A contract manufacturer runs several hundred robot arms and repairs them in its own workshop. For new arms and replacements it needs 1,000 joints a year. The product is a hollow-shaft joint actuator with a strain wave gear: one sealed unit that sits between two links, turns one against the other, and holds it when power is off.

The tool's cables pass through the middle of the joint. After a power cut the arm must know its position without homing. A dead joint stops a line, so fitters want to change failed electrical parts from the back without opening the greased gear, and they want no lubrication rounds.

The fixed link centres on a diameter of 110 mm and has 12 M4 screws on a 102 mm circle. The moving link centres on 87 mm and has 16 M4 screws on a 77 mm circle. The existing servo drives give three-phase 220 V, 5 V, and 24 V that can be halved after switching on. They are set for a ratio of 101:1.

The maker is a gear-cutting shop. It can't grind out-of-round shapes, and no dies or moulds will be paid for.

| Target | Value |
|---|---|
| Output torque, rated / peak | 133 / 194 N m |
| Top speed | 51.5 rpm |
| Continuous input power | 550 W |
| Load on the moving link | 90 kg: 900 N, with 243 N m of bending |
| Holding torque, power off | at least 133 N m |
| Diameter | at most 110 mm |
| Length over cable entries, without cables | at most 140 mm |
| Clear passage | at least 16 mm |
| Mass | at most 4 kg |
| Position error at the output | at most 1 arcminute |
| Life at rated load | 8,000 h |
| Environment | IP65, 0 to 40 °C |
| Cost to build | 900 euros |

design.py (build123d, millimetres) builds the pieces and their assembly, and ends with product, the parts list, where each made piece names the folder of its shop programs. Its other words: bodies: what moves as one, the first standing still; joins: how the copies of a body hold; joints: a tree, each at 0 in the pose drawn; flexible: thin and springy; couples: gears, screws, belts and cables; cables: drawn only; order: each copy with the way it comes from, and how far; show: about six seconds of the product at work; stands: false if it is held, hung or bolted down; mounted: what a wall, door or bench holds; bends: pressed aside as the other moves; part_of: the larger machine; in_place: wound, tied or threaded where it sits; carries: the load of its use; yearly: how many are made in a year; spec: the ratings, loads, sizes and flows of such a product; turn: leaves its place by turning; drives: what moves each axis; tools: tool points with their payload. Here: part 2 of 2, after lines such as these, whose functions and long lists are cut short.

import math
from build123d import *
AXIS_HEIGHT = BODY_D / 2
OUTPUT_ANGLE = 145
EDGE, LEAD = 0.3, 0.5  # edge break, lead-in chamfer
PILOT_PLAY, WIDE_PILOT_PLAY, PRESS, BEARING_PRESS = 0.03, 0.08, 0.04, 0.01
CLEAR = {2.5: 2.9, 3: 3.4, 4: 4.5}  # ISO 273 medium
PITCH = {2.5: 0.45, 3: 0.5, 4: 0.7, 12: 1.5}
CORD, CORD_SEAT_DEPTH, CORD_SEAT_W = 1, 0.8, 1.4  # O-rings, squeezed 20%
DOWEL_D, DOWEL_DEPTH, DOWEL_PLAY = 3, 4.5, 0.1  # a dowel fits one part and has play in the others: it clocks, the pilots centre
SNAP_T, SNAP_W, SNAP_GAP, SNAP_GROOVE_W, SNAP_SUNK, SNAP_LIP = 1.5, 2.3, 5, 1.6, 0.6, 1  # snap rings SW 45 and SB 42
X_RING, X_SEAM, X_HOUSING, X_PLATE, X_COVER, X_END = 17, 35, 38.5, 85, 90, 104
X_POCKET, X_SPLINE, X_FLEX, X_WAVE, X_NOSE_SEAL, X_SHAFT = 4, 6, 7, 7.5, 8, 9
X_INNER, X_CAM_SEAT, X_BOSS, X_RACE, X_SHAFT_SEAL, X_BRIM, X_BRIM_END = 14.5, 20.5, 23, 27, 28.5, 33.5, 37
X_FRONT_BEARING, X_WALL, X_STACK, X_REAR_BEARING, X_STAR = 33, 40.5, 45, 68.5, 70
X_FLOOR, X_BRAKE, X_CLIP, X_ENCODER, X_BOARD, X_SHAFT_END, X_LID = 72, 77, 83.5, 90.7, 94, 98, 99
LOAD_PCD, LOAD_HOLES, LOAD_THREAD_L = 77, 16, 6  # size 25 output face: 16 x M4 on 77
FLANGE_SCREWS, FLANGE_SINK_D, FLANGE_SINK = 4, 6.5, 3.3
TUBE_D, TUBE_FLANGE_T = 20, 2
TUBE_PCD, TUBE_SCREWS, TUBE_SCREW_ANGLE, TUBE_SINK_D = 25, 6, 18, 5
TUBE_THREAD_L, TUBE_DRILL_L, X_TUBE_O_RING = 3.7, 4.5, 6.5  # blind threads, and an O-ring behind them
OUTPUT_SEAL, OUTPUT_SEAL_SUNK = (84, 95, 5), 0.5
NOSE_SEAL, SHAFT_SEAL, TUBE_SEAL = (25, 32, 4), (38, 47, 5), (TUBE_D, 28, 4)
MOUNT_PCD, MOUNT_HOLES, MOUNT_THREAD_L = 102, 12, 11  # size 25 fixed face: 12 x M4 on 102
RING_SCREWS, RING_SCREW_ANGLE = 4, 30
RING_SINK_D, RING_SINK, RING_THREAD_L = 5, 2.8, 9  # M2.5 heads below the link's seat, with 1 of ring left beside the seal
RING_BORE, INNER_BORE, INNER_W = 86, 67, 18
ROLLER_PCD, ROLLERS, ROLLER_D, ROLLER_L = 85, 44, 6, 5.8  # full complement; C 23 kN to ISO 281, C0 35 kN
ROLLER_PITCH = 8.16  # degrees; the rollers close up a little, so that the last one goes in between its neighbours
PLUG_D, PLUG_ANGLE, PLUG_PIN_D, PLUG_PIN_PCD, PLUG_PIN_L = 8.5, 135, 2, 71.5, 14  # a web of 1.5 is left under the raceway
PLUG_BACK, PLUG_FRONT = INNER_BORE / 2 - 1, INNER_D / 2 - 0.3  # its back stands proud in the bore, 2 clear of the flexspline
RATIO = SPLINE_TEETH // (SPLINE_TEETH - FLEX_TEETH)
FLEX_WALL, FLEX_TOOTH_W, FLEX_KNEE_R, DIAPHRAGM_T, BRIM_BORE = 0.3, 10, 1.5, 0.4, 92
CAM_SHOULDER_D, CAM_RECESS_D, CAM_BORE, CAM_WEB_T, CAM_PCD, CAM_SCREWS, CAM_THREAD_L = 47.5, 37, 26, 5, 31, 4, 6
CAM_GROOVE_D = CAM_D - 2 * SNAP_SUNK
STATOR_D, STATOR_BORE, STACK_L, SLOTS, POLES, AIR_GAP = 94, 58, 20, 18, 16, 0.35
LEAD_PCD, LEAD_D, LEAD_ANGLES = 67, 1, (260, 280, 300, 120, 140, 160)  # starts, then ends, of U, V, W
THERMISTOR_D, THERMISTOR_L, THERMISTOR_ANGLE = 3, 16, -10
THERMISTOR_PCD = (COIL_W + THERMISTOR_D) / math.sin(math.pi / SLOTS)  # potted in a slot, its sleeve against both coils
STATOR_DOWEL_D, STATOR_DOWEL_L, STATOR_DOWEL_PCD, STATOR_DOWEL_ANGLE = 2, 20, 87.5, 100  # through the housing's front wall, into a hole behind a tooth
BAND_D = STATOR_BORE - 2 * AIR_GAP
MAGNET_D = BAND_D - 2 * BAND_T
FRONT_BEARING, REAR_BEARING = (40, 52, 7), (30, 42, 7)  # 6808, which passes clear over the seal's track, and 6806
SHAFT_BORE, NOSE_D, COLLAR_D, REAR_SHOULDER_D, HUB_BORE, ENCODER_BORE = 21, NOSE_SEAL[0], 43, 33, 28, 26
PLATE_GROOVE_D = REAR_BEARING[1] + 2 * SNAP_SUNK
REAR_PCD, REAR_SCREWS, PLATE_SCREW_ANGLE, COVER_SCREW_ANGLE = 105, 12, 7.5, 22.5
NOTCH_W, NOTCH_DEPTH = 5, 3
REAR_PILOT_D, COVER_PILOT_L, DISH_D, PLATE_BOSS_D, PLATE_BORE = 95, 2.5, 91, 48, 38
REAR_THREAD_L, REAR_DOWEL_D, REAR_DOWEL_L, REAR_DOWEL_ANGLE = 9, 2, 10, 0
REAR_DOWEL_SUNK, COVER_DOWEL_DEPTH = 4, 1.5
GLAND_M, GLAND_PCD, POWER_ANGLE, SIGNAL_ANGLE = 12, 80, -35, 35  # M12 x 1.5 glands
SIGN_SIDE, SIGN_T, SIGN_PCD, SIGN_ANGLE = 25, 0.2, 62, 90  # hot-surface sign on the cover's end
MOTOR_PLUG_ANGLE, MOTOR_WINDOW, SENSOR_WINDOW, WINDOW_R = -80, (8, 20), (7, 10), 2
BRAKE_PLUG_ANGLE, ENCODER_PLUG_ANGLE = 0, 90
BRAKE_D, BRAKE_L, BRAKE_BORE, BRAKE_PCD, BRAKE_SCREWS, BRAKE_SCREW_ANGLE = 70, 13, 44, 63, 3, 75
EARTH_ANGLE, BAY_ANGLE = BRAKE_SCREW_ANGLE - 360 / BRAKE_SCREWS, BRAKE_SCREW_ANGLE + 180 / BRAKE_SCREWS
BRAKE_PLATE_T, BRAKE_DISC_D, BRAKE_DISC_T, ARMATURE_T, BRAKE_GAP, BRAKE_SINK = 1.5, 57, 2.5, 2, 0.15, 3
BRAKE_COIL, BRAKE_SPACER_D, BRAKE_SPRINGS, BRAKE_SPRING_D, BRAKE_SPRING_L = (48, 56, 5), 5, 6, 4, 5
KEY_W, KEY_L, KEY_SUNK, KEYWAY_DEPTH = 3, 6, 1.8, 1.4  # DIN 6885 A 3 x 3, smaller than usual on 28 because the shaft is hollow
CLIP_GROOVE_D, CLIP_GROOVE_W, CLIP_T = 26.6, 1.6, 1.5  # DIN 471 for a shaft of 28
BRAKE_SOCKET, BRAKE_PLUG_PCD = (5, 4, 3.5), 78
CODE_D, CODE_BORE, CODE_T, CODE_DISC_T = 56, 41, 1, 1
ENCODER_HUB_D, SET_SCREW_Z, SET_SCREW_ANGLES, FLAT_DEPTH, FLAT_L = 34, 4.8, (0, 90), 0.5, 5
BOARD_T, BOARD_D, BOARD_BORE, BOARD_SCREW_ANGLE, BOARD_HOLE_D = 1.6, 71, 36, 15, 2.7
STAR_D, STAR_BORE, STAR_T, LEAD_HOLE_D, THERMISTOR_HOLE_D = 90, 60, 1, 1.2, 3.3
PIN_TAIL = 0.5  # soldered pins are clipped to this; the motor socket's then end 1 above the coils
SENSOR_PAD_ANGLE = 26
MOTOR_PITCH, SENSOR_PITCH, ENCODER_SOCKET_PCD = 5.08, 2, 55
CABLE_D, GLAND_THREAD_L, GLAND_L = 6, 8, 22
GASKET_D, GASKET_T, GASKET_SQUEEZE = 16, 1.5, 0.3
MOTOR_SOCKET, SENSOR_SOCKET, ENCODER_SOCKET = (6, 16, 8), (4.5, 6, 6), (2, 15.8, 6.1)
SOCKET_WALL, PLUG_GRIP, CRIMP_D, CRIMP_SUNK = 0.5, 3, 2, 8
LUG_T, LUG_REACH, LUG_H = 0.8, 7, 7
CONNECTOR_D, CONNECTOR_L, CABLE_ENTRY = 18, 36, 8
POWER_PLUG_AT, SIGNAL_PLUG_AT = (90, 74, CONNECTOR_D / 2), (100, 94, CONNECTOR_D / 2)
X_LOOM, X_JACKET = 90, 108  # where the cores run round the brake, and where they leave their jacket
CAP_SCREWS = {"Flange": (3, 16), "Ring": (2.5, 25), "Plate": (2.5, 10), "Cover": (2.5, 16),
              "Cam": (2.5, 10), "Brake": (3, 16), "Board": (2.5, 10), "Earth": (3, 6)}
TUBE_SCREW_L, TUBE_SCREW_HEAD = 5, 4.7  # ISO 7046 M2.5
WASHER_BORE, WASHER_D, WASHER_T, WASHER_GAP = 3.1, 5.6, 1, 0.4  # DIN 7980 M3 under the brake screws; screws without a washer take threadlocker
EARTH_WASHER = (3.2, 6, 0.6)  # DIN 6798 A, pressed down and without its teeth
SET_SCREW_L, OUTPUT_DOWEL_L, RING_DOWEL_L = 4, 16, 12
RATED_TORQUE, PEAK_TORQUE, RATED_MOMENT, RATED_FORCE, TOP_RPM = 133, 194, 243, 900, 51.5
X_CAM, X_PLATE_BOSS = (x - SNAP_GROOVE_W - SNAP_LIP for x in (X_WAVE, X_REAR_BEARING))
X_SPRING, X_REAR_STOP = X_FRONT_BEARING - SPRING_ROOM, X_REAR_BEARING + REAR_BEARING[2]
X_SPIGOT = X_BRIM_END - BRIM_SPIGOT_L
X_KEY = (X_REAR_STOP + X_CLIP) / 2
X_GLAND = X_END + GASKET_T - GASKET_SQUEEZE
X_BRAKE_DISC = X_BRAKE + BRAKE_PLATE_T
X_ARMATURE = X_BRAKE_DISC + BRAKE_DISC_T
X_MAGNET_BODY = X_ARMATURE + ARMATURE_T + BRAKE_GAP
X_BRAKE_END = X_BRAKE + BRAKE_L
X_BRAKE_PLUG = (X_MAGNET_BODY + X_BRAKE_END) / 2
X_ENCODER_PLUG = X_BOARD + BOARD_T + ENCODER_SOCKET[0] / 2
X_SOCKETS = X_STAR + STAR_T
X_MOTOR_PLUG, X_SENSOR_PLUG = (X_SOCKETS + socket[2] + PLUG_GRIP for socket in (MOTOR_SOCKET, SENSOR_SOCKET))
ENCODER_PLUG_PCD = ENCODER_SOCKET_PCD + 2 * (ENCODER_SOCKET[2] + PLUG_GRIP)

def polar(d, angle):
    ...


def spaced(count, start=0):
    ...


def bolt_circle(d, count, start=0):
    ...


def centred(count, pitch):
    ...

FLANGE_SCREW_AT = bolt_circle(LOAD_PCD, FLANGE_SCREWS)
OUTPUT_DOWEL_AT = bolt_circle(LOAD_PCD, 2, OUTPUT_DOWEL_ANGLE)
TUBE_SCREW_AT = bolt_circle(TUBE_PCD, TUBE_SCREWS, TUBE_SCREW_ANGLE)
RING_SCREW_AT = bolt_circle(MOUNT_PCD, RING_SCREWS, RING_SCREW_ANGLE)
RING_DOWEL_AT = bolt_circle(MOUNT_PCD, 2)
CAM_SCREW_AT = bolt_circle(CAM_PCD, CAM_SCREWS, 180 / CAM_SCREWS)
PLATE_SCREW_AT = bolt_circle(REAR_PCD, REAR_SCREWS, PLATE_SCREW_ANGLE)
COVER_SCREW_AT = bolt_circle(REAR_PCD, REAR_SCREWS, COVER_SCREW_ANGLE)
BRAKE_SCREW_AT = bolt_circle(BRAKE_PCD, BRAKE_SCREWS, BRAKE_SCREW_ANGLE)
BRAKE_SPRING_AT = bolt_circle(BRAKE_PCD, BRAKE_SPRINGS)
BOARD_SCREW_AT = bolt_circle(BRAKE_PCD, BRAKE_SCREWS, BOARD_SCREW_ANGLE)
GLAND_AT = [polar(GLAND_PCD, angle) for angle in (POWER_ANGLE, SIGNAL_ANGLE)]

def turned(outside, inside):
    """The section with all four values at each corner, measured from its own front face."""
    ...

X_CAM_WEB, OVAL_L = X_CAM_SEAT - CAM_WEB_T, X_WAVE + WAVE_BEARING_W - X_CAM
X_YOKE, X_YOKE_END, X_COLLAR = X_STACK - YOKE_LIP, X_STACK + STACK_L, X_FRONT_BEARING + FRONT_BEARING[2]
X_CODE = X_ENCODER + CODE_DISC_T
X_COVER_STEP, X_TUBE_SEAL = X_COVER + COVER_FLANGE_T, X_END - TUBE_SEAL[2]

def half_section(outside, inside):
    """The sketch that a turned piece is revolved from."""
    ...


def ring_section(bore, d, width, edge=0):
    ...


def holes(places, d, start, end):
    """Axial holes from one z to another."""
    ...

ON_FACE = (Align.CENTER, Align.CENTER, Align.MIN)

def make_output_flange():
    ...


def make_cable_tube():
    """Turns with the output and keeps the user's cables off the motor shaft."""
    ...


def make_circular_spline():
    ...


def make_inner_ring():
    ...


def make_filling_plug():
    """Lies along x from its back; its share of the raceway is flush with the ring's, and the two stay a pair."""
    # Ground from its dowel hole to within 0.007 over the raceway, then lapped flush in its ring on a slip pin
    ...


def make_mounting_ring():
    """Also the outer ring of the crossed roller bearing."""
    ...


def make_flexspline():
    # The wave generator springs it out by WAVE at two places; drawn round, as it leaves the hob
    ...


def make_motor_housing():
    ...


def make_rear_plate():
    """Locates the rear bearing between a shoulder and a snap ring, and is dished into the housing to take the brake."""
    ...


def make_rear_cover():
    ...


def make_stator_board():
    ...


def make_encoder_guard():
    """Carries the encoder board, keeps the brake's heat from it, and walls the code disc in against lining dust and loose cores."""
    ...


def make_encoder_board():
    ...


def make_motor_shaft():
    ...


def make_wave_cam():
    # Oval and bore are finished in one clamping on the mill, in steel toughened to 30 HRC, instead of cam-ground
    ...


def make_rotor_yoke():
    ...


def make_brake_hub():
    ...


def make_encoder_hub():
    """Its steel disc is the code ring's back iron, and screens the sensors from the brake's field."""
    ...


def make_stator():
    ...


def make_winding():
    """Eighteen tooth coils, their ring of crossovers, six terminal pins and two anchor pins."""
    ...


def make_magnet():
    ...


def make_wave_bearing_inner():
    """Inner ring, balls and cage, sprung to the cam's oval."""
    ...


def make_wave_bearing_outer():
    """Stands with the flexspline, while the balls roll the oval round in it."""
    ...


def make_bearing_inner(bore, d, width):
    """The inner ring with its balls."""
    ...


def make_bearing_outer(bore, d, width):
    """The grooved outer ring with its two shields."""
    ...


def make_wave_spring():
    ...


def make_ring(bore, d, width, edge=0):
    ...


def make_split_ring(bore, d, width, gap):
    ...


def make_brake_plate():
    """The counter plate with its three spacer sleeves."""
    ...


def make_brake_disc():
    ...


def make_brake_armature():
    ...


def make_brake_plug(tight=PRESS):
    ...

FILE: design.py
def make_brake_body():
    length, plug = X_BRAKE_END - X_MAGNET_BODY, make_brake_plug(tight=0)
    with BuildPart() as body:
        revolve(ring_section(BRAKE_BORE - 2, BRAKE_D, length, EDGE), Axis.Z)
        revolve(ring_section(*BRAKE_COIL), Axis.Z, mode=Mode.SUBTRACT)
        holes(BRAKE_SCREW_AT, CLEAR[3], 0, length)
        holes(BRAKE_SCREW_AT, 5.8, length - BRAKE_SINK, length)
        holes(BRAKE_SPRING_AT, BRAKE_SPRING_D + 0.2, 0, BRAKE_SPRING_L - BRAKE_GAP)
        holes(BOARD_SCREW_AT, 2.5, 0, length)
        with PolarLocations(BRAKE_D / 2 + 3.5, 1, BRAKE_PLUG_ANGLE):  # the coil's socket
            Box(8, 6, length, align=ON_FACE)
        with PolarLocations(BRAKE_PLUG_PCD / 2, 1, BRAKE_PLUG_ANGLE), Locations((0, 1, length / 2)):
            add(plug, mode=Mode.SUBTRACT)
    return body.part


# ---------------------------------------------------------------- bought: seals and fasteners
def make_lip_seal(shaft, bore, width):
    """Closed face on z = 0; the lip points to +z."""
    wall, d, lip = (bore - shaft) / 4, bore + 0.2, shaft - 0.3
    section = turned(
        [(d, 0, EDGE), (d, width, LEAD), (d - 1.4 * wall, width), (d - 1.4 * wall, 1.4), (lip + 1.6 * wall, 1.4), (lip + wall, width - 0.6)],
        [(shaft + 0.6, 0), (shaft + 0.6, width / 3), (lip, width - 1.6), (lip, width - 1.2), (shaft + 0.6, width - 0.6)])
    with BuildPart() as seal:
        revolve(half_section(*section), Axis.Z)
        Torus((shaft + bore) / 4 + wall / 4, 0.3, mode=Mode.SUBTRACT)
    return seal.part


def make_o_ring(bore):
    with BuildPart() as ring:
        Torus((bore + CORD) / 2, CORD / 2)
    return ring.part


def make_pin(d, length, edge):
    with BuildPart() as pin:
        Cylinder(d / 2, length, align=ON_FACE)
        chamfer(pin.edges().filter_by(GeomType.CIRCLE), edge)
    return pin.part


def make_cap_screw(m, length):
    head, key = {2.5: (4.5, 2), 3: (5.5, 2.5)}[m]  # ISO 4762
    with BuildPart() as screw:
        Cylinder(head / 2, m, align=ON_FACE)
        with Locations((0, 0, -length)):
            Cylinder(m / 2, length, align=ON_FACE)
        ends = screw.edges().filter_by(GeomType.CIRCLE).sort_by(Axis.Z)
        chamfer([ends[0], ends[-1]], m / 10)
        with BuildSketch(Plane.XY.offset(m)):
            RegularPolygon(key / 2, 6, major_radius=False)
        extrude(amount=-0.55 * m, mode=Mode.SUBTRACT)
    return screw.part


def make_tube_screw():
    cone = (TUBE_SINK_D - 2.5) / 2
    section = turned([(TUBE_SCREW_HEAD, 0), (TUBE_SCREW_HEAD, (TUBE_SINK_D - TUBE_SCREW_HEAD) / 2), (2.5, cone), (2.5, TUBE_SCREW_L, EDGE)],
                     [(0, 0), (0, TUBE_SCREW_L)])
    with BuildPart() as screw:
        revolve(half_section(*section), Axis.Z)
        with BuildSketch(Plane.XZ, Plane.YZ):
            Polygon((-1.45, 0), (1.45, 0), (0.4, 1.5), (-0.4, 1.5), align=None)
        extrude(amount=0.3, both=True, mode=Mode.SUBTRACT)
    return screw.part


def make_set_screw():
    with BuildPart() as screw:
        with Locations((0, 0, -SET_SCREW_L)):
            Cylinder(3 / 2, SET_SCREW_L, align=ON_FACE)
        chamfer(screw.edges().sort_by(Axis.Z)[0], EDGE)
        with BuildSketch():
            RegularPolygon(1.5 / 2, 6, major_radius=False)
        extrude(amount=-1.5, mode=Mode.SUBTRACT)
    return screw.part


def make_hot_sign():
    with BuildPart() as sign:
        with BuildSketch():
            RegularPolygon(SIGN_SIDE / math.sqrt(3), 3)
        extrude(amount=SIGN_T)
    return sign.part


def make_key():
    with BuildPart() as key:
        with BuildSketch(Plane.YZ):
            SlotOverall(KEY_L, KEY_W, rotation=90)
        extrude(amount=KEY_W)
    return key.part


def make_retaining_ring():
    with BuildPart() as ring:
        with BuildSketch():
            with Locations((0.6, 0)):
                Circle(CLIP_GROOVE_D / 2 + 2.6)
            lugs = [polar(CLIP_GROOVE_D + 5, 180 + side * 13) for side in (-1, 1)]
            with Locations(*lugs):
                Circle(2.2)
                Circle(1, mode=Mode.SUBTRACT)
            Circle(CLIP_GROOVE_D / 2, mode=Mode.SUBTRACT)
            with Locations((-CLIP_GROOVE_D / 2, 0)):
                Rectangle(12, 3, mode=Mode.SUBTRACT)
        extrude(amount=CLIP_T)
    return ring.part


# ---------------------------------------------------------------- bought: wiring
def make_gland():
    section = [(GLAND_M, -GLAND_THREAD_L, 0, 0), (GLAND_M, 5.5, 0, 0), (14.5, 5.5, 0, 0), (14.5, GLAND_L, 0, 3.5)]
    with BuildPart() as gland:
        revolve(half_section(section, [(CABLE_D, -GLAND_THREAD_L, 0, 0), (CABLE_D, GLAND_L, 0, 0)]), Axis.Z)
        for z, height in ((0, 3.5), (7, 9)):
            with BuildSketch(Plane.XY.offset(z)):
                RegularPolygon(15 / 2, 6, major_radius=False)
                Circle(CABLE_D / 2, mode=Mode.SUBTRACT)
            extrude(amount=height)
    return gland.part


def make_socket(thick, wide, deep, tails=()):
    """A shrouded header, open toward +z, with a keying slot; tails are the places of its through pins, if it has any."""
    with BuildPart() as socket:
        Box(thick, wide, deep, align=ON_FACE)
        with BuildSketch(Plane.XY.offset(deep)):
            Rectangle(thick - 2 * SOCKET_WALL, wide - 2 * SOCKET_WALL)
            with Locations((thick / 2, 0)):
                Rectangle(thick / 2, 1.6)
        extrude(amount=1 - deep, mode=Mode.SUBTRACT)
        for aside in tails:
            with Locations((0, aside, -STAR_T - PIN_TAIL)):
                Cylinder(LEAD_D / 2, STAR_T + PIN_TAIL, align=ON_FACE)
    return socket.part


def make_plug(thick, wide, deep, cores=()):
    """The keyed crimp housing for that header; cores are the places of the ways down to its contacts."""
    with BuildPart() as plug:
        with BuildSketch(Plane.XY.offset(1)):
            Rectangle(thick - 2 * SOCKET_WALL + PRESS, wide - 2 * SOCKET_WALL + PRESS)
            with Locations((thick / 4, 0)):
                Rectangle(thick / 2, 1.4)
        extrude(amount=deep - 1 + PLUG_GRIP)
        for aside in cores:
            holes([(0, aside)], CRIMP_D, deep + PLUG_GRIP - CRIMP_SUNK, deep + PLUG_GRIP)
    return plug.part


def make_earth_lug():
    with BuildPart() as lug:
        with BuildSketch():
            Circle(3)
            SlotCenterPoint((0, LUG_REACH / 2), (0, LUG_REACH), 3.6)
            Circle(1.6, mode=Mode.SUBTRACT)
        extrude(amount=LUG_T)
        with Locations((0, LUG_REACH)):
            Cylinder(1.6, LUG_H, align=ON_FACE)
    return lug.part


def make_connector(pins):
    """A round cable plug with its coupling nut; the cable enters at z = 0."""
    section = turned([(10, 0, 1), (10, 7), (15, 11), (15, 22), (CONNECTOR_D, 22, LEAD), (CONNECTOR_D, 31, LEAD), (12.5, 31), (12.5, CONNECTOR_L, LEAD)],
                     [(0, 0), (0, CONNECTOR_L)])
    with BuildPart() as plug:
        revolve(half_section(*section), Axis.Z)
        holes([(0, 0)], CABLE_D, 0, CABLE_ENTRY)
        holes(bolt_circle(7.5, pins), 1.5, CONNECTOR_L - 4, CONNECTOR_L)
        holes([polar(12.5, 90)], 2, CONNECTOR_L - 4, CONNECTOR_L)
    return plug.part


# ---------------------------------------------------------------- placing
ON_AXIS = Location(Plane(origin=(0, 0, AXIS_HEIGHT), x_dir=(0, 1, 0), z_dir=(1, 0, 0)))
REVERSED = Rot(180, 0, 0)


def at(x, angle=0, d=0):
    """The place at station x, turned by angle about the axis, on a circle of diameter d."""
    return ON_AXIS * Rot(0, 0, angle) * Pos(d / 2, 0, x)


def each(places, x, angle=0):
    return [at(x, angle) * Pos(*place) for place in places]


def point(x, angle=0, d=0, aside=0):
    return [round(v, 3) for v in (at(x, angle, d) * Pos(0, aside)).position]


FILL_ANGLE = OUTPUT_ANGLE + PLUG_ANGLE
ROLLER_ANGLES = [FILL_ANGLE, *(FILL_ANGLE + 180 + angle for angle in centred(ROLLERS - 1, ROLLER_PITCH))]
HALF_SEAT = CORD_SEAT_DEPTH / 2

if __name__ == "__main__":
    roller, magnet, gland = make_pin(ROLLER_D, ROLLER_L, EDGE), make_magnet(), make_gland()
    tube_screw, set_screw = make_tube_screw(), make_set_screw()
    screw = {name: make_cap_screw(*size) for name, size in CAP_SCREWS.items()}
    output_dowel, ring_dowel = make_pin(DOWEL_D, OUTPUT_DOWEL_L, EDGE), make_pin(DOWEL_D, RING_DOWEL_L, EDGE)
    spline_o_ring, brim_o_ring, rear_o_ring = make_o_ring(INNER_BORE), make_o_ring(BRIM_BORE), make_o_ring(REAR_PILOT_D)
    brake_spring = make_ring(BRAKE_SPRING_D - 1.6, BRAKE_SPRING_D, BRAKE_SPRING_L)
    lock_washer, gasket = make_split_ring(WASHER_BORE, WASHER_D, WASHER_T, WASHER_GAP), make_ring(GLAND_M, GASKET_D, GASKET_T)
    encoder_socket_place = at(X_ENCODER_PLUG, ENCODER_PLUG_ANGLE, ENCODER_SOCKET_PCD) * Rot(0, 90, 180)

    assembly = Compound(children=[
        at(X_BOSS) * make_motor_housing(),  # Motor housing-1
        at(X_RING) * make_mounting_ring(),  # Mounting ring-1
        at(X_FLEX) * make_flexspline(),  # Flexspline-1
        at(X_PLATE_BOSS) * make_rear_plate(),  # Rear plate-1
        at(X_COVER) * make_rear_cover(),  # Rear cover-1
        at(0, OUTPUT_ANGLE) * make_output_flange(),  # Output flange-1
        at(0, OUTPUT_ANGLE) * make_cable_tube(),  # Cable tube-1
        at(X_SPLINE, OUTPUT_ANGLE) * make_circular_spline(),  # Circular spline-1
        at(X_INNER, OUTPUT_ANGLE) * make_inner_ring(),  # Inner ring-1
        at(X_RACE, FILL_ANGLE, 2 * PLUG_BACK) * make_filling_plug(),  # Filling plug-1
        at(X_INNER + INNER_W - PLUG_PIN_L, FILL_ANGLE, PLUG_PIN_PCD) * make_pin(PLUG_PIN_D, PLUG_PIN_L, 0.2),  # Plug dowel-1
        *[at(X_RACE, a, ROLLER_PCD) * Rot(0, 45 * (-1) ** k, 0) * Pos(0, 0, -ROLLER_L / 2) * roller for k, a in enumerate(ROLLER_ANGLES)],  # Roller
        at(X_SHAFT) * make_motor_shaft(),  # Motor shaft-1
        at(X_CAM) * make_wave_cam(),  # Wave cam-1
        at(X_WAVE) * make_wave_bearing_inner(),  # Wave bearing inner-1
        at(X_WAVE) * make_wave_bearing_outer(),  # Wave bearing outer-1
        at(X_WAVE - SNAP_T, 90) * make_split_ring(CAM_GROOVE_D, CAM_GROOVE_D + 2 * SNAP_W, SNAP_T, SNAP_GAP),  # Cam snap ring-1
        at(X_YOKE) * make_rotor_yoke(),  # Rotor yoke-1
        *[at(X_STACK, a) * magnet for a in spaced(POLES)],  # Magnet
        at(X_STACK) * make_ring(MAGNET_D, BAND_D, STACK_L),  # Rotor band-1
        at(X_SPIGOT, STATOR_DOWEL_ANGLE, STATOR_DOWEL_PCD) * make_pin(STATOR_DOWEL_D, STATOR_DOWEL_L, 0.2),  # Stator dowel-1
        at(X_STACK) * make_stator(),  # Stator-1
        at(X_STACK) * make_winding(),  # Winding-1
        at(X_SOCKETS - THERMISTOR_L, THERMISTOR_ANGLE, THERMISTOR_PCD) * make_pin(THERMISTOR_D, THERMISTOR_L, EDGE),  # Thermistor-1
        at(X_STAR) * make_stator_board(),  # Stator board-1
        at(X_FRONT_BEARING) * make_bearing_inner(*FRONT_BEARING),  # Front bearing inner-1
        at(X_FRONT_BEARING) * make_bearing_outer(*FRONT_BEARING),  # Front bearing outer-1
        at(X_REAR_BEARING) * make_bearing_inner(*REAR_BEARING),  # Rear bearing inner-1
        at(X_REAR_BEARING) * make_bearing_outer(*REAR_BEARING),  # Rear bearing outer-1
        at(X_REAR_BEARING - SNAP_T, 90) * make_split_ring(PLATE_GROOVE_D - 2 * SNAP_W, PLATE_GROOVE_D, SNAP_T, SNAP_GAP),  # Bearing snap ring-1
        at(X_SPRING - 0.1) * make_wave_spring(),  # Wave spring-1
        at(X_KEY, 0, HUB_BORE - 2 * KEY_SUNK) * make_key(),  # Key-1
        at(X_REAR_STOP) * make_brake_hub(),  # Brake hub-1
        at(X_CLIP) * make_retaining_ring(),  # Retaining ring-1
        at(X_BRAKE) * make_brake_plate(),  # Brake plate-1
        at(X_BRAKE_DISC) * make_brake_disc(),  # Brake disc-1
        at(X_ARMATURE) * make_brake_armature(),  # Brake armature-1
        at(X_MAGNET_BODY) * make_brake_body(),  # Brake body-1
        at(X_MAGNET_BODY) * make_ring(*BRAKE_COIL),  # Brake coil-1
        *[place * brake_spring for place in each(BRAKE_SPRING_AT, X_ARMATURE + ARMATURE_T)],  # Brake spring
        at(X_ENCODER) * make_encoder_hub(),  # Encoder hub-1
        at(X_CODE) * make_ring(CODE_BORE, CODE_D, CODE_T),  # Code ring-1
        at(X_BOARD) * make_encoder_board(),  # Encoder board-1
        at(X_BRAKE_END) * make_encoder_guard(),  # Encoder guard-1
        at(X_RING + OUTPUT_SEAL_SUNK) * make_lip_seal(*OUTPUT_SEAL),  # Output seal-1
        at(X_NOSE_SEAL) * make_lip_seal(*NOSE_SEAL),  # Nose seal-1
        at(X_SHAFT_SEAL) * REVERSED * make_lip_seal(*SHAFT_SEAL),  # Shaft seal-1
        at(X_TUBE_SEAL) * make_lip_seal(*TUBE_SEAL),  # Tube seal-1
        at(X_TUBE_O_RING) * make_o_ring(TUBE_D),  # Tube O-ring-1
        *[at(x) * spline_o_ring for x in (X_SPLINE - HALF_SEAT, X_INNER + HALF_SEAT)],  # Spline O-ring
        *[at(x - HALF_SEAT) * brim_o_ring for x in (X_BRIM, X_BRIM_END)],  # Brim O-ring
        *[at(x) * rear_o_ring for x in (X_PLATE - HALF_SEAT, X_COVER + HALF_SEAT)],  # Rear O-ring
        *[place * output_dowel for place in each(OUTPUT_DOWEL_AT, X_INNER + DOWEL_DEPTH - OUTPUT_DOWEL_L, OUTPUT_ANGLE)],  # Output dowel
        *[place * ring_dowel for place in each(RING_DOWEL_AT, X_BRIM_END + DOWEL_DEPTH - RING_DOWEL_L)],  # Ring dowel
        at(X_PLATE - REAR_DOWEL_SUNK, REAR_DOWEL_ANGLE, REAR_PCD) * make_pin(REAR_DOWEL_D, REAR_DOWEL_L, 0.2),  # Rear dowel-1
        *[place * REVERSED * screw["Flange"] for place in each(FLANGE_SCREW_AT, FLANGE_SINK, OUTPUT_ANGLE)],  # Flange screw
        *[place * tube_screw for place in each(TUBE_SCREW_AT, 0, OUTPUT_ANGLE)],  # Tube screw
        *[place * REVERSED * screw["Ring"] for place in each(RING_SCREW_AT, X_RING + RING_SINK)],  # Ring screw
        *[place * REVERSED * screw["Cam"] for place in each(CAM_SCREW_AT, X_CAM_WEB)],  # Cam screw
        *[place * screw["Plate"] for place in each(PLATE_SCREW_AT, X_COVER - NOTCH_DEPTH)],  # Plate screw
        *[place * screw["Cover"] for place in each(COVER_SCREW_AT, X_COVER_STEP)],  # Cover screw
        *[place * lock_washer for place in each(BRAKE_SCREW_AT, X_BRAKE_END - BRAKE_SINK)],  # Lock washer
        *[place * screw["Brake"] for place in each(BRAKE_SCREW_AT, X_BRAKE_END - BRAKE_SINK + WASHER_T)],  # Brake screw
        *[place * screw["Board"] for place in each(BOARD_SCREW_AT, X_BOARD + BOARD_T)],  # Board screw
        *[at(X_ENCODER + SET_SCREW_Z, a, ENCODER_BORE + 2 * (SET_SCREW_L - FLAT_DEPTH)) * Rot(0, 90, 0) * set_screw for a in SET_SCREW_ANGLES],  # Set screw
        at(X_BRAKE, EARTH_ANGLE, GLAND_PCD) * make_earth_lug(),  # Earth lug-1
        at(X_BRAKE + LUG_T, EARTH_ANGLE, GLAND_PCD) * make_ring(*EARTH_WASHER),  # Earth washer-1
        at(X_BRAKE + LUG_T + EARTH_WASHER[2], EARTH_ANGLE, GLAND_PCD) * screw["Earth"],  # Earth screw-1
        at(X_SOCKETS, MOTOR_PLUG_ANGLE, GLAND_PCD) * make_socket(*MOTOR_SOCKET, centred(3, MOTOR_PITCH)),  # Motor socket-1
        at(X_SOCKETS, MOTOR_PLUG_ANGLE, GLAND_PCD) * make_plug(*MOTOR_SOCKET, centred(3, MOTOR_PITCH)),  # Motor plug-1
        at(X_SOCKETS, SIGNAL_ANGLE, GLAND_PCD) * make_socket(*SENSOR_SOCKET),  # Thermistor socket-1
        at(X_SOCKETS, SIGNAL_ANGLE, GLAND_PCD) * make_plug(*SENSOR_SOCKET),  # Thermistor plug-1
        encoder_socket_place * make_socket(*ENCODER_SOCKET),  # Encoder socket-1
        encoder_socket_place * make_plug(*ENCODER_SOCKET),  # Encoder plug-1
        *[place * gasket for place in each(GLAND_AT, X_END)],  # Gland gasket
        *[place * gland for place in each(GLAND_AT, X_GLAND)],  # Gland
        at(X_END, SIGN_ANGLE, SIGN_PCD) * make_hot_sign(),  # Hot sign-1
        at(X_BRAKE_PLUG, BRAKE_PLUG_ANGLE, BRAKE_PLUG_PCD) * Pos(0, 1) * make_brake_plug(),  # Brake plug-1
        Location(POWER_PLUG_AT, (0, -90, 0)) * make_connector(6),  # Power plug-1
        Location(SIGNAL_PLUG_AT, (0, -90, 0)) * make_connector(10),  # Signal plug-1
    ])


# ---------------------------------------------------------------- product
def copies(name, count):
    return [f"{name}-{k + 1}" for k in range(count)]


def from_front(*names, travel=60):
    return {"put": list(names), "from": [-1, 0, 0], "travel": travel}


def from_rear(*names, travel=80):
    return {"put": list(names), "from": [1, 0, 0], "travel": travel}


def from_side(name, angle, travel):
    return {"put": [name], "from": [0, *polar(2, angle)], "travel": travel}


def made(folder, material, finish):
    return {"folder": folder, "material": material, "finish": finish}


def thread(male, m, place, start, end):
    return {"male": male, "d": m, "pitch": PITCH[m], "from": [*place, start], "to": [*place, end]}


ALUMINIUM, ALLOY_STEEL, BEARING_STEEL = "aluminium 6061-T6", "alloy steel 42CrMo4", "bearing steel 100Cr6"
BLACK, DARK_STEEL = "blackened steel", "#7a7272 steel"
SPRINGY = {"material": "spring steel", "finish": BLACK, "flexible": True}
STATOR = "frameless torque motor stator 94 x 58 x 20, 18 slots, 220 V 3.31 A, class F, potted, with a 10 k NTC in reinforced sleeving"
BRAKE = "spring-applied brake 70 x 13, 2 N m, 24 V 10 W"
WAVE_BEARING = "flexible ball bearing 45 x 60 x 9"
AXIS = {"at": [0, 0, AXIS_HEIGHT], "axis": [1, 0, 0]}


def heading(angle):
    return [0, *polar(2, angle)]


def lead(d, colour, gland_angle, core, *way):
    """One core, from the jacket's end past its place (outward, aside) in the gland's mouth, then along the (point, direction) pairs."""
    in_gland = [(point(X_JACKET, gland_angle, GLAND_PCD), FORWARD),
                (point(X_GLAND - GLAND_THREAD_L, gland_angle, GLAND_PCD + 2 * core[0], core[1]), FORWARD)]
    return {"d": d, "finish": f"{colour} plastic", "through": [["frame", *stop] for stop in (*in_gland, *way)]}


def pigtail(colour, gland_angle, plug_at):
    """A half circle down to the floor; long enough for the cover to slide back along it, clear of the encoder board."""
    in_gland = [(point(x, gland_angle, GLAND_PCD), BACKWARD) for x in (X_JACKET, X_GLAND + GLAND_L)]
    to_plug = [([x, *plug_at[1:]], FORWARD) for x in (X_GLAND + GLAND_L, plug_at[0], plug_at[0] - CABLE_ENTRY)]
    start, end = Vector(in_gland[-1][0]), Vector(to_plug[0][0])
    bight = (list((start + end) / 2 + ((end - start).length / 2, 0, 0)), list((end - start).normalized()))
    return {"d": CABLE_D, "finish": f"{colour} rubber", "through": [["frame", *stop] for stop in (*in_gland, bight, *to_plug)]}


FORWARD, BACKWARD = [-1, 0, 0], [1, 0, 0]

product = {
    "name": "Hollow-shaft strain wave joint actuator, size 25, ratio 101",
    "yearly": 1000,
    "pieces": {
        "Motor housing": made("motor_housing", ALUMINIUM, "aluminium"),
        "Mounting ring": made("mounting_ring", BEARING_STEEL, DARK_STEEL),
        "Flexspline": {**made("flexspline", ALLOY_STEEL, DARK_STEEL), "flexible": True},
        "Rear plate": made("rear_plate", ALUMINIUM, "aluminium"),
        "Rear cover": made("rear_cover", ALUMINIUM, "aluminium"),
        "Output flange": made("output_flange", ALUMINIUM, "aluminium"),
        "Cable tube": made("cable_tube", "stainless steel 303", "stainless steel"),
        "Circular spline": made("circular_spline", "ductile iron", BLACK),
        "Inner ring": made("inner_ring", BEARING_STEEL, BLACK),
        "Filling plug": made("filling_plug", BEARING_STEEL, "steel"),
        "Motor shaft": made("motor_shaft", ALLOY_STEEL, "steel"),
        "Wave cam": made("wave_cam", ALLOY_STEEL, "steel"),
        "Rotor yoke": made("rotor_yoke", "steel C45", "steel"),
        "Brake hub": made("brake_hub", "steel C45", BLACK),
        "Encoder hub": made("encoder_hub", "steel C45", BLACK),
        "Encoder guard": made("encoder_guard", "phenolic laminate", "#7a4a26 plastic"),
        "Stator board": made("stator_board", "FR4", "green plastic"),
        "Encoder board": made("encoder_board", "FR4", "green plastic"),
        "Stator": {"bought": STATOR, "finish": "steel", "grams": 405},
        "Winding": {"bought": STATOR, "finish": "copper", "grams": 190},
        "Thermistor": {"bought": STATOR, "finish": "white plastic", "grams": 0.3},
        "Magnet": {"bought": "NdFeB arc magnet N45SH, 20 x 9 x 2.4", "finish": "nickel", "grams": 3.2},
        "Rotor band": {"bought": "resin-glass banding tape 20 x 0.15, class F", "finish": "#c8b878 plastic", "grams": 1},
        "Roller": {"bought": "bearing roller 6 x 5.8, 100Cr6 hardened and ground", "finish": "steel", "grams": 1.27},
        "Wave bearing inner": {"bought": WAVE_BEARING, "finish": "steel", "grams": 34},
        "Wave bearing outer": {"bought": WAVE_BEARING, "finish": "steel", "grams": 16},
        "Front bearing inner": {"bought": "ball bearing 6808-2Z 40 x 52 x 7", "finish": "steel", "grams": 13},
        "Front bearing outer": {"bought": "ball bearing 6808-2Z 40 x 52 x 7", "finish": "steel", "grams": 20},
        "Rear bearing inner": {"bought": "ball bearing 6806-2Z 30 x 42 x 7", "finish": "steel", "grams": 10},
        "Rear bearing outer": {"bought": "ball bearing 6806-2Z 30 x 42 x 7", "finish": "steel", "grams": 16},
        "Wave spring": {"bought": "wave spring washer 51.5 x 45.5 x 0.5, free height 2.9, 120 N at 1.5", **SPRINGY, "grams": 1.8},
        "Cam snap ring": {"bought": "snap ring for shafts SW 45", **SPRINGY, "grams": 3.8},
        "Bearing snap ring": {"bought": "snap ring for bores SB 42", **SPRINGY, "grams": 3.3},
        "Key": {"bought": "parallel key DIN 6885 A 3 x 3 x 6", "finish": "steel", "grams": 0.4},
        "Retaining ring": {"bought": "circlip DIN 471 28 x 1.5", **SPRINGY, "grams": 3},
        "Brake plate": {"bought": BRAKE, "finish": "zinc steel", "grams": 29},
        "Brake disc": {"bought": BRAKE, "finish": "#5a4a3a plastic", "grams": 8},
        "Brake armature": {"bought": BRAKE, "finish": "zinc steel", "grams": 36},
        "Brake body": {"bought": BRAKE, "finish": "zinc steel", "grams": 102,
                       "threads": [thread(False, 2.5, place, X_BRAKE_END - X_MAGNET_BODY, 0) for place in BOARD_SCREW_AT]},
        "Brake coil": {"bought": BRAKE, "finish": "copper", "grams": 22},
        "Brake spring": {"bought": BRAKE, "finish": "steel", "grams": 0.2},
        "Code ring": {"bought": "magnetic nonius code ring 56 x 41 x 1, 64 pole pairs", "finish": "#3a3230 plastic", "grams": 4},
        "Output seal": {"bought": "rotary lip seal 84 x 95 x 5 FKM", "material": "rubber FKM", "finish": "#5e3434 rubber", "grams": 14},
        "Nose seal": {"bought": "rotary lip seal 25 x 32 x 4 FKM", "material": "rubber FKM", "finish": "#5e3434 rubber", "grams": 2},
        "Shaft seal": {"bought": "rotary lip seal 38 x 47 x 5 FKM", "material": "rubber FKM", "finish": "#5e3434 rubber", "grams": 6},
        "Tube seal": {"bought": "rotary lip seal 20 x 28 x 4 NBR", "material": "rubber NBR", "finish": "black rubber", "grams": 2},
        "Gland gasket": {"bought": "flat gasket 12 x 16 x 1.5 NBR", "material": "rubber NBR", "finish": "black rubber", "grams": 0.2},
        "Tube O-ring": {"bought": f"ORING {TUBE_D}x{CORD}"},
        "Spline O-ring": {"bought": f"ORING {INNER_BORE}x{CORD}"},
        "Brim O-ring": {"bought": f"ORING {BRIM_BORE}x{CORD}"},

        "Rear O-ring": {"bought": f"ORING {REAR_PILOT_D}x{CORD}"},
        "Output dowel": {"bought": f"ISO2338 {DOWEL_D}x{OUTPUT_DOWEL_L}"},
        "Ring dowel": {"bought": f"ISO2338 {DOWEL_D}x{RING_DOWEL_L}"},
        "Rear dowel": {"bought": f"ISO2338 {REAR_DOWEL_D}x{REAR_DOWEL_L}"},
        "Plug dowel": {"bought": f"ISO2338 {PLUG_PIN_D}x{PLUG_PIN_L}"},
        "Stator dowel": {"bought": f"ISO2338 {STATOR_DOWEL_D}x{STATOR_DOWEL_L}"},
        **{f"{name} screw": {"bought": f"ISO4762 M{m}x{length}", "finish": BLACK} for name, (m, length) in CAP_SCREWS.items()},
        "Tube screw": {"bought": "countersunk cross-head screw ISO 7046 M2.5 x 5, A2", "finish": "stainless steel", "grams": 0.3,
                       "threads": [thread(True, 2.5, (0, 0), (TUBE_SINK_D - 2.5) / 2, TUBE_SCREW_L)]},
        "Set screw": {"bought": f"ISO4026 M3x{SET_SCREW_L}", "finish": BLACK},
        "Lock washer": {"bought": "lock washer DIN 7980 M3", "material": "spring steel", "finish": "zinc steel", "grams": 0.1},
        "Earth washer": {"bought": "serrated lock washer DIN 6798 A M3", "material": "spring steel", "finish": "zinc steel", "grams": 0.1},
        "Earth lug": {"bought": "ring terminal M3, 0.75 mm2, angled", "finish": "tin", "grams": 0.6},
        "Motor socket": {"bought": "keyed header, 3 poles, pitch 5.08, 300 V 10 A, 125 C", "finish": "white plastic", "grams": 1},
        "Motor plug": {"bought": "keyed crimp plug, 3 poles, pitch 5.08, 300 V 10 A, 125 C", "finish": "white plastic", "grams": 1},
        "Thermistor socket": {"bought": "keyed surface-mount header, 2 poles, pitch 2, 125 C", "finish": "white plastic", "grams": 0.2},
        "Thermistor plug": {"bought": "keyed crimp plug, 2 poles, pitch 2, 125 C", "finish": "white plastic", "grams": 0.2},
        "Encoder socket": {"bought": "header Molex Pico-Lock 504050-0891, 105 C", "finish": "white plastic", "grams": 0.2},
        "Encoder plug": {"bought": "crimp plug Molex Pico-Lock 504051-0801, 105 C", "finish": "white plastic", "grams": 0.2},
        "Brake plug": {"bought": "keyed crimp plug, 2 poles, pitch 2, 2 A, 125 C", "finish": "white plastic", "grams": 0.2},
        "Power plug": {"bought": "round cable plug M16, 6 poles, 250 V 10 A", "finish": "nickel", "grams": 18},
        "Signal plug": {"bought": "round cable plug M16, 10 poles, 60 V 2 A", "finish": "nickel", "grams": 18},
        "Gland": {"bought": "GLAND M12", "finish": "nickel", "grams": 16},
        "Hot sign": {"bought": "self-adhesive hot-surface warning sign, polyester, side 25, 120 C", "finish": "yellow plastic", "grams": 0.1},
    },
    "bodies": {
        "frame": ["Motor housing-1"],
        "output": ["Output flange-1", "Cable tube-1", "Circular spline-1", "Inner ring-1", "Filling plug-1", "Plug dowel-1", "Nose seal-1", "Tube O-ring-1",
                   *copies("Roller", ROLLERS), *copies("Spline O-ring", 2), *copies("Output dowel", 2),
                   *copies("Flange screw", FLANGE_SCREWS), *copies("Tube screw", TUBE_SCREWS)],
        "rotor": ["Motor shaft-1", "Wave cam-1", "Wave bearing inner-1", "Rotor yoke-1", "Rotor band-1", "Front bearing inner-1", "Rear bearing inner-1",
                  "Cam snap ring-1", "Key-1", "Brake hub-1", "Retaining ring-1", "Brake disc-1", "Encoder hub-1", "Code ring-1",
                  *copies("Magnet", POLES), *copies("Cam screw", CAM_SCREWS), *copies("Set screw", 2)],
    },
    "joins": [
        ["Stator-1", "Motor housing-1", "press"],  # shrunk into the heated housing, with retaining compound
        ["Stator board-1", "Winding-1", "solder"],
        ["Rotor yoke-1", "Motor shaft-1", "press"],
        *[[name, other, "glue"] for name in copies("Magnet", POLES) for other in ("Rotor yoke-1", "Rotor band-1")],
        ["Front bearing inner-1", "Motor shaft-1", "press"],
        ["Rear bearing inner-1", "Motor shaft-1", "press"],
        ["Wave bearing inner-1", "Wave cam-1", "press"],
        ["Code ring-1", "Encoder hub-1", "glue"],
        ["Plug dowel-1", "Inner ring-1", "press"],
        ["Stator dowel-1", "Motor housing-1", "press"],
        ["Output seal-1", "Mounting ring-1", "press"],
        ["Nose seal-1", "Output flange-1", "press"],
        ["Shaft seal-1", "Motor housing-1", "press"],
        ["Tube seal-1", "Rear cover-1", "press"],
        ["Hot sign-1", "Rear cover-1", "glue"],
        ["Motor socket-1", "Stator board-1", "solder"],
        ["Thermistor socket-1", "Stator board-1", "solder"],
        ["Encoder socket-1", "Encoder board-1", "solder"],
        *[[f"{name} plug-1", f"{name} socket-1", "press"] for name in ("Motor", "Thermistor", "Encoder")],
        ["Brake plug-1", "Brake body-1", "press"],
    ],
    "joints": [
        {"name": "output", "type": "hinge", "on": "frame", "moves": "output", **AXIS},
        {"name": "motor", "type": "hinge", "on": "frame", "moves": "rotor", **AXIS},
    ],
    "couples": [{"follows": "motor", "drive": "output", "ratio": RATIO, "between": ["Wave bearing inner-1", "Circular spline-1"]}],
    "bends": [["Flexspline-1", "Circular spline-1"]],
    "drives": [{"joint": "output", "by": ["Stator-1", "Rotor yoke-1"], "rated": RATED_TORQUE, "peak": PEAK_TORQUE, "speed": 6 * TOP_RPM, "brake": True}],
    "tools": [{"on": "Output flange-1", "at": [0, 0, AXIS_HEIGHT], "payload_kg": 90}],
    # Rails, all but the 3.6 V fused and current-limited in the servo drive outside; its stop input removes torque and cuts the brake rail:
    #   220 V three-phase, 3.31 A rated, 6.52 A peak: power plug, black cable (0.75 mm2), motor plug, stator board, winding
    #   protective earth: black cable, earth lug on its own screw in the rear plate; its seat and all joint faces are masked from the anodising
    #   24 V 0.42 A, brake output with suppressor: black cable, brake plug, brake coil; after 0.2 s the drive holds it at 12 V, 2.5 W,
    #     so that brake and encoder stay within 7 K of the housing's 80 C
    #   5 V 0.1 A, BiSS-C clock and data, and 3.6 V from the backup battery's own fused holder beside the drive:
    #     signal plug, green cable, four pairs to the encoder plug
    #   thermistor input: green cable, thermistor plug, stator board, sleeved 10 k NTC in the winding
    "cables": [
        pigtail("black", POWER_ANGLE, POWER_PLUG_AT),
        pigtail("#3fae2a", SIGNAL_ANGLE, SIGNAL_PLUG_AT),
        *[lead(1.6, colour, POWER_ANGLE, (-1.7 * k, -1),
               (point(X_LOOM, POWER_ANGLE - 13, GLAND_PCD - 3.4 * k), heading(POWER_ANGLE - 103)),
               (point(X_LOOM, MOTOR_PLUG_ANGLE + 11 + 7 * k, GLAND_PCD - 3.4 * k), heading(MOTOR_PLUG_ANGLE - 79 + 7 * k)),
               *[(point(x, MOTOR_PLUG_ANGLE, GLAND_PCD, k * MOTOR_PITCH), FORWARD) for x in (X_MOTOR_PLUG, X_MOTOR_PLUG - CRIMP_SUNK)])
          for k, colour in zip((-1, 0, 1), ("red", "white", "blue"))],
        lead(1.6, "#9acd32", POWER_ANGLE, (0, 0.7), (point(X_BRAKE + LUG_H, EARTH_ANGLE, GLAND_PCD, LUG_REACH), FORWARD)),
        *[lead(1.2, colour, POWER_ANGLE, (1.5 * k, 1.2),
               (point(X_BRAKE_PLUG, BRAKE_PLUG_ANGLE, BRAKE_PLUG_PCD + 2 * k, 1 - BRAKE_SOCKET[1] - PLUG_GRIP), heading(BRAKE_PLUG_ANGLE + 90)))
          for k, colour in zip((-1, 1), ("brown", "black"))],
        *[lead(1, "yellow", SIGNAL_ANGLE, (0, aside - 1), (point(X_SENSOR_PLUG, SIGNAL_ANGLE, GLAND_PCD, aside), FORWARD))
          for aside in centred(2, SENSOR_PITCH)],
        *[{"d": 0.6, "finish": "white plastic", "through": [
            ["frame", point(X_SOCKETS, THERMISTOR_ANGLE, THERMISTOR_PCD + out), BACKWARD],
            ["frame", point(X_SOCKETS + 2, THERMISTOR_ANGLE + 3.5, THERMISTOR_PCD + out), heading(THERMISTOR_ANGLE + 90)],
            ["frame", point(X_SOCKETS + 0.3, SENSOR_PAD_ANGLE, GLAND_PCD + 2 * out), heading(SENSOR_PAD_ANGLE + 90)]]}
          for out in centred(2, SENSOR_PITCH)],
        *[lead(1, colour, SIGNAL_ANGLE, (k, 1.2),
               (point(X_LOOM + 2, SIGNAL_ANGLE + 10, GLAND_PCD + 2 + 2 * k), heading(SIGNAL_ANGLE + 100)),
               (point(X_ENCODER_PLUG, ENCODER_PLUG_ANGLE - 10 + 3 * k, GLAND_PCD + 6 + 2 * k), heading(ENCODER_PLUG_ANGLE + 81)),
               (point(X_ENCODER_PLUG, ENCODER_PLUG_ANGLE, ENCODER_PLUG_PCD, 3 * k), heading(ENCODER_PLUG_ANGLE + 180)))
          for k, colour in zip(centred(4, 1), ("red", "blue", "grey", "orange"))],
    ],
    # Gear, wave bearing and output bearing share one sealed room and are greased for life: 20 g of lithium soap
    # strain wave gear grease, NLGI 2, put in at the steps below. Every seal lip and O-ring is wetted with it.
    "order": [
        {"put": ["Motor housing-1"]},
        from_front("Stator dowel-1"),  # pressed flush, with retaining compound, which seals its hole against the grease
        {"group": "connection board", "steps": [{"put": ["Stator board-1"]}, from_rear("Motor socket-1", "Thermistor socket-1")]},  # soldered, clipped and lacquered
        {"group": "stator", "steps": [{"put": ["Stator-1", "Winding-1", "Thermistor-1"]}, from_rear("@connection board")]},
        from_rear("@stator"),  # its hole runs down the dowel
        from_rear("Wave spring-1"),
        {"group": "rotor", "steps": [
            {"put": ["Motor shaft-1"]},
            from_rear("Rotor yoke-1"),
            from_rear(*copies("Magnet", POLES)),
            {"put": ["Rotor band-1"], "in_place": "wound"},  # under tension; then it is cured, and the rotor balanced
            from_front("Front bearing inner-1", "Front bearing outer-1")]},
        from_rear("@rotor", travel=100),
        from_rear("Rear O-ring-1", "Rear dowel-1"),
        {"group": "bearing plate", "steps": [
            {"put": ["Rear plate-1"]},
            from_front("Rear bearing inner-1", "Rear bearing outer-1"),  # home on its shoulder with retaining compound, so that it can't shuttle in the snap ring's play
            from_front("Bearing snap ring-1")]},
        from_rear("@bearing plate"),  # pressed on by the bearing's inner ring, with the shaft's nose on an anvil
        from_rear(*copies("Plate screw", REAR_SCREWS)),
        from_front("Shaft seal-1"),
        {"put": ["Key-1"], "path": [[0, KEY_W, 0], [60, 0, 0]]},
        from_rear("Brake hub-1"),
        from_rear("Retaining ring-1"),
        from_rear("Brake body-1", "Brake coil-1", *copies("Brake spring", BRAKE_SPRINGS), "Brake armature-1", "Brake disc-1", "Brake plate-1"),
        from_rear(*copies("Lock washer", BRAKE_SCREWS)),
        from_rear(*copies("Brake screw", BRAKE_SCREWS)),
        from_front("Brim O-ring-2", *copies("Ring dowel", 2)),
        from_front("Flexspline-1"),
        {"group": "output bearing", "steps": [
            {"put": ["Mounting ring-1"]},
            from_front("Inner ring-1"),
            *[{**from_side(f"Roller-{k + 1}", FILL_ANGLE + 180, 20), "turn": {**AXIS, "angle": FILL_ANGLE - ROLLER_ANGLES[k]}} for k in reversed(range(ROLLERS))],
            from_side("Filling plug-1", FILL_ANGLE + 180, 20),  # the one that was lapped in this ring
            from_rear("Plug dowel-1"),
            from_front("Output seal-1"),  # after 4 g of grease is worked in between the rollers
            from_rear("Brim O-ring-1")]},
        from_front("@output bearing"),
        from_front(*copies("Ring screw", RING_SCREWS)),
        {"group": "wave generator", "steps": [
            {"put": ["Wave cam-1"]},
            from_front("Wave bearing inner-1", "Wave bearing outer-1"),  # packed with 3 g of grease
            from_front("Cam snap ring-1")]},
        from_front("@wave generator"),  # into the toothed mouth, which alone can go oval; 10 g of grease lines the sleeve behind it
        from_front(*copies("Cam screw", CAM_SCREWS)),
        from_front("Spline O-ring-2", *copies("Output dowel", 2)),
        from_front("Circular spline-1"),  # with 3 g of grease in the teeth, while the shaft turns slowly
        {"group": "flange", "steps": [
            {"put": ["Output flange-1"]},
            from_rear("Tube O-ring-1"),
            from_rear("Nose seal-1", "Spline O-ring-1")]},
        from_front("@flange"),
        from_front(*copies("Flange screw", FLANGE_SCREWS)),  # tightened with the flange's rim clocked true within 0.02
        from_front("Cable tube-1", travel=120),
        from_front(*copies("Tube screw", TUBE_SCREWS)),
        {"group": "code disc", "steps": [{"put": ["Encoder hub-1"]}, from_rear("Code ring-1")]},
        from_rear("@code disc"),  # a gauge on the brake's rear face holds the code ring at its height until the set screws are tight
        *[from_side(name, angle, 50) for name, angle in zip(copies("Set screw", 2), SET_SCREW_ANGLES)],
        from_rear("Encoder guard-1"),
        {"group": "encoder", "steps": [{"put": ["Encoder board-1"]}, from_rear("Encoder socket-1")]},
        from_rear("@encoder"),
        from_rear(*copies("Board screw", BRAKE_SCREWS)),
        from_rear("Rear O-ring-2"),
        # The cover is wired on the bench: each cable's crimped contacts pass through the gland from outside and click
        # into the inner plugs. The outer ends stay bare until the cover is fast, so that no plug hangs on a loose gland.
        {"group": "cover", "steps": [
            {"put": ["Rear cover-1"]},
            from_rear("Hot sign-1"),
            from_rear("Tube seal-1", *copies("Gland gasket", 2)),
            from_rear(*copies("Gland", 2))]},
        from_rear("Motor plug-1", "Thermistor plug-1", "Earth lug-1"),
        from_rear("Earth washer-1"),
        from_rear("Earth screw-1"),
        {"put": ["Brake plug-1"], "path": [[0, *polar(2 * (BRAKE_SOCKET[1] + 1), BRAKE_PLUG_ANGLE - 90)], [40, 0, 0]]},
        from_side("Encoder plug-1", ENCODER_PLUG_ANGLE, 30),
        from_rear("@cover"),  # it slides up its two cables; then the gland nuts are tightened
        from_rear(*copies("Cover screw", REAR_SCREWS)),
        from_front("Power plug-1", "Signal plug-1", travel=40),  # soldered to the cores and clamped on the jackets; then the wiring is tested
    ],
    "show": [{"move": {"output": 180}, "seconds": 2}, {"move": {"output": -90}, "seconds": 2.5}, {"move": {"output": 0}, "seconds": 1.5}],
    "stands": False,
    "mounted": ["Mounting ring-1"],
    "part_of": "robot arm",
    "carries": [{"on": ["Output flange-1"], "newtons": RATED_FORCE}],
    "spec": {
        "grams": 3600, "volts": 220, "watts": 550, "ip": 65,  # the watts are an estimate: 414 at the output, through a gear of 75%
        "mates": [["Output flange-1", f"PCD {LOAD_PCD}"], ["Mounting ring-1", f"PCD {MOUNT_PCD}"]],
        "loads": [{"joint": "output", "newton_metres": RATED_TORQUE},
                  {"on": "Output flange-1", "newtons": RATED_FORCE, "way": BACKWARD},
                  {"on": "Output flange-1", "newtons": RATED_FORCE, "way": [0, 0, -1], "at": [X_RACE - 1000 * RATED_MOMENT / RATED_FORCE, 0, AXIS_HEIGHT]}],
    },
}
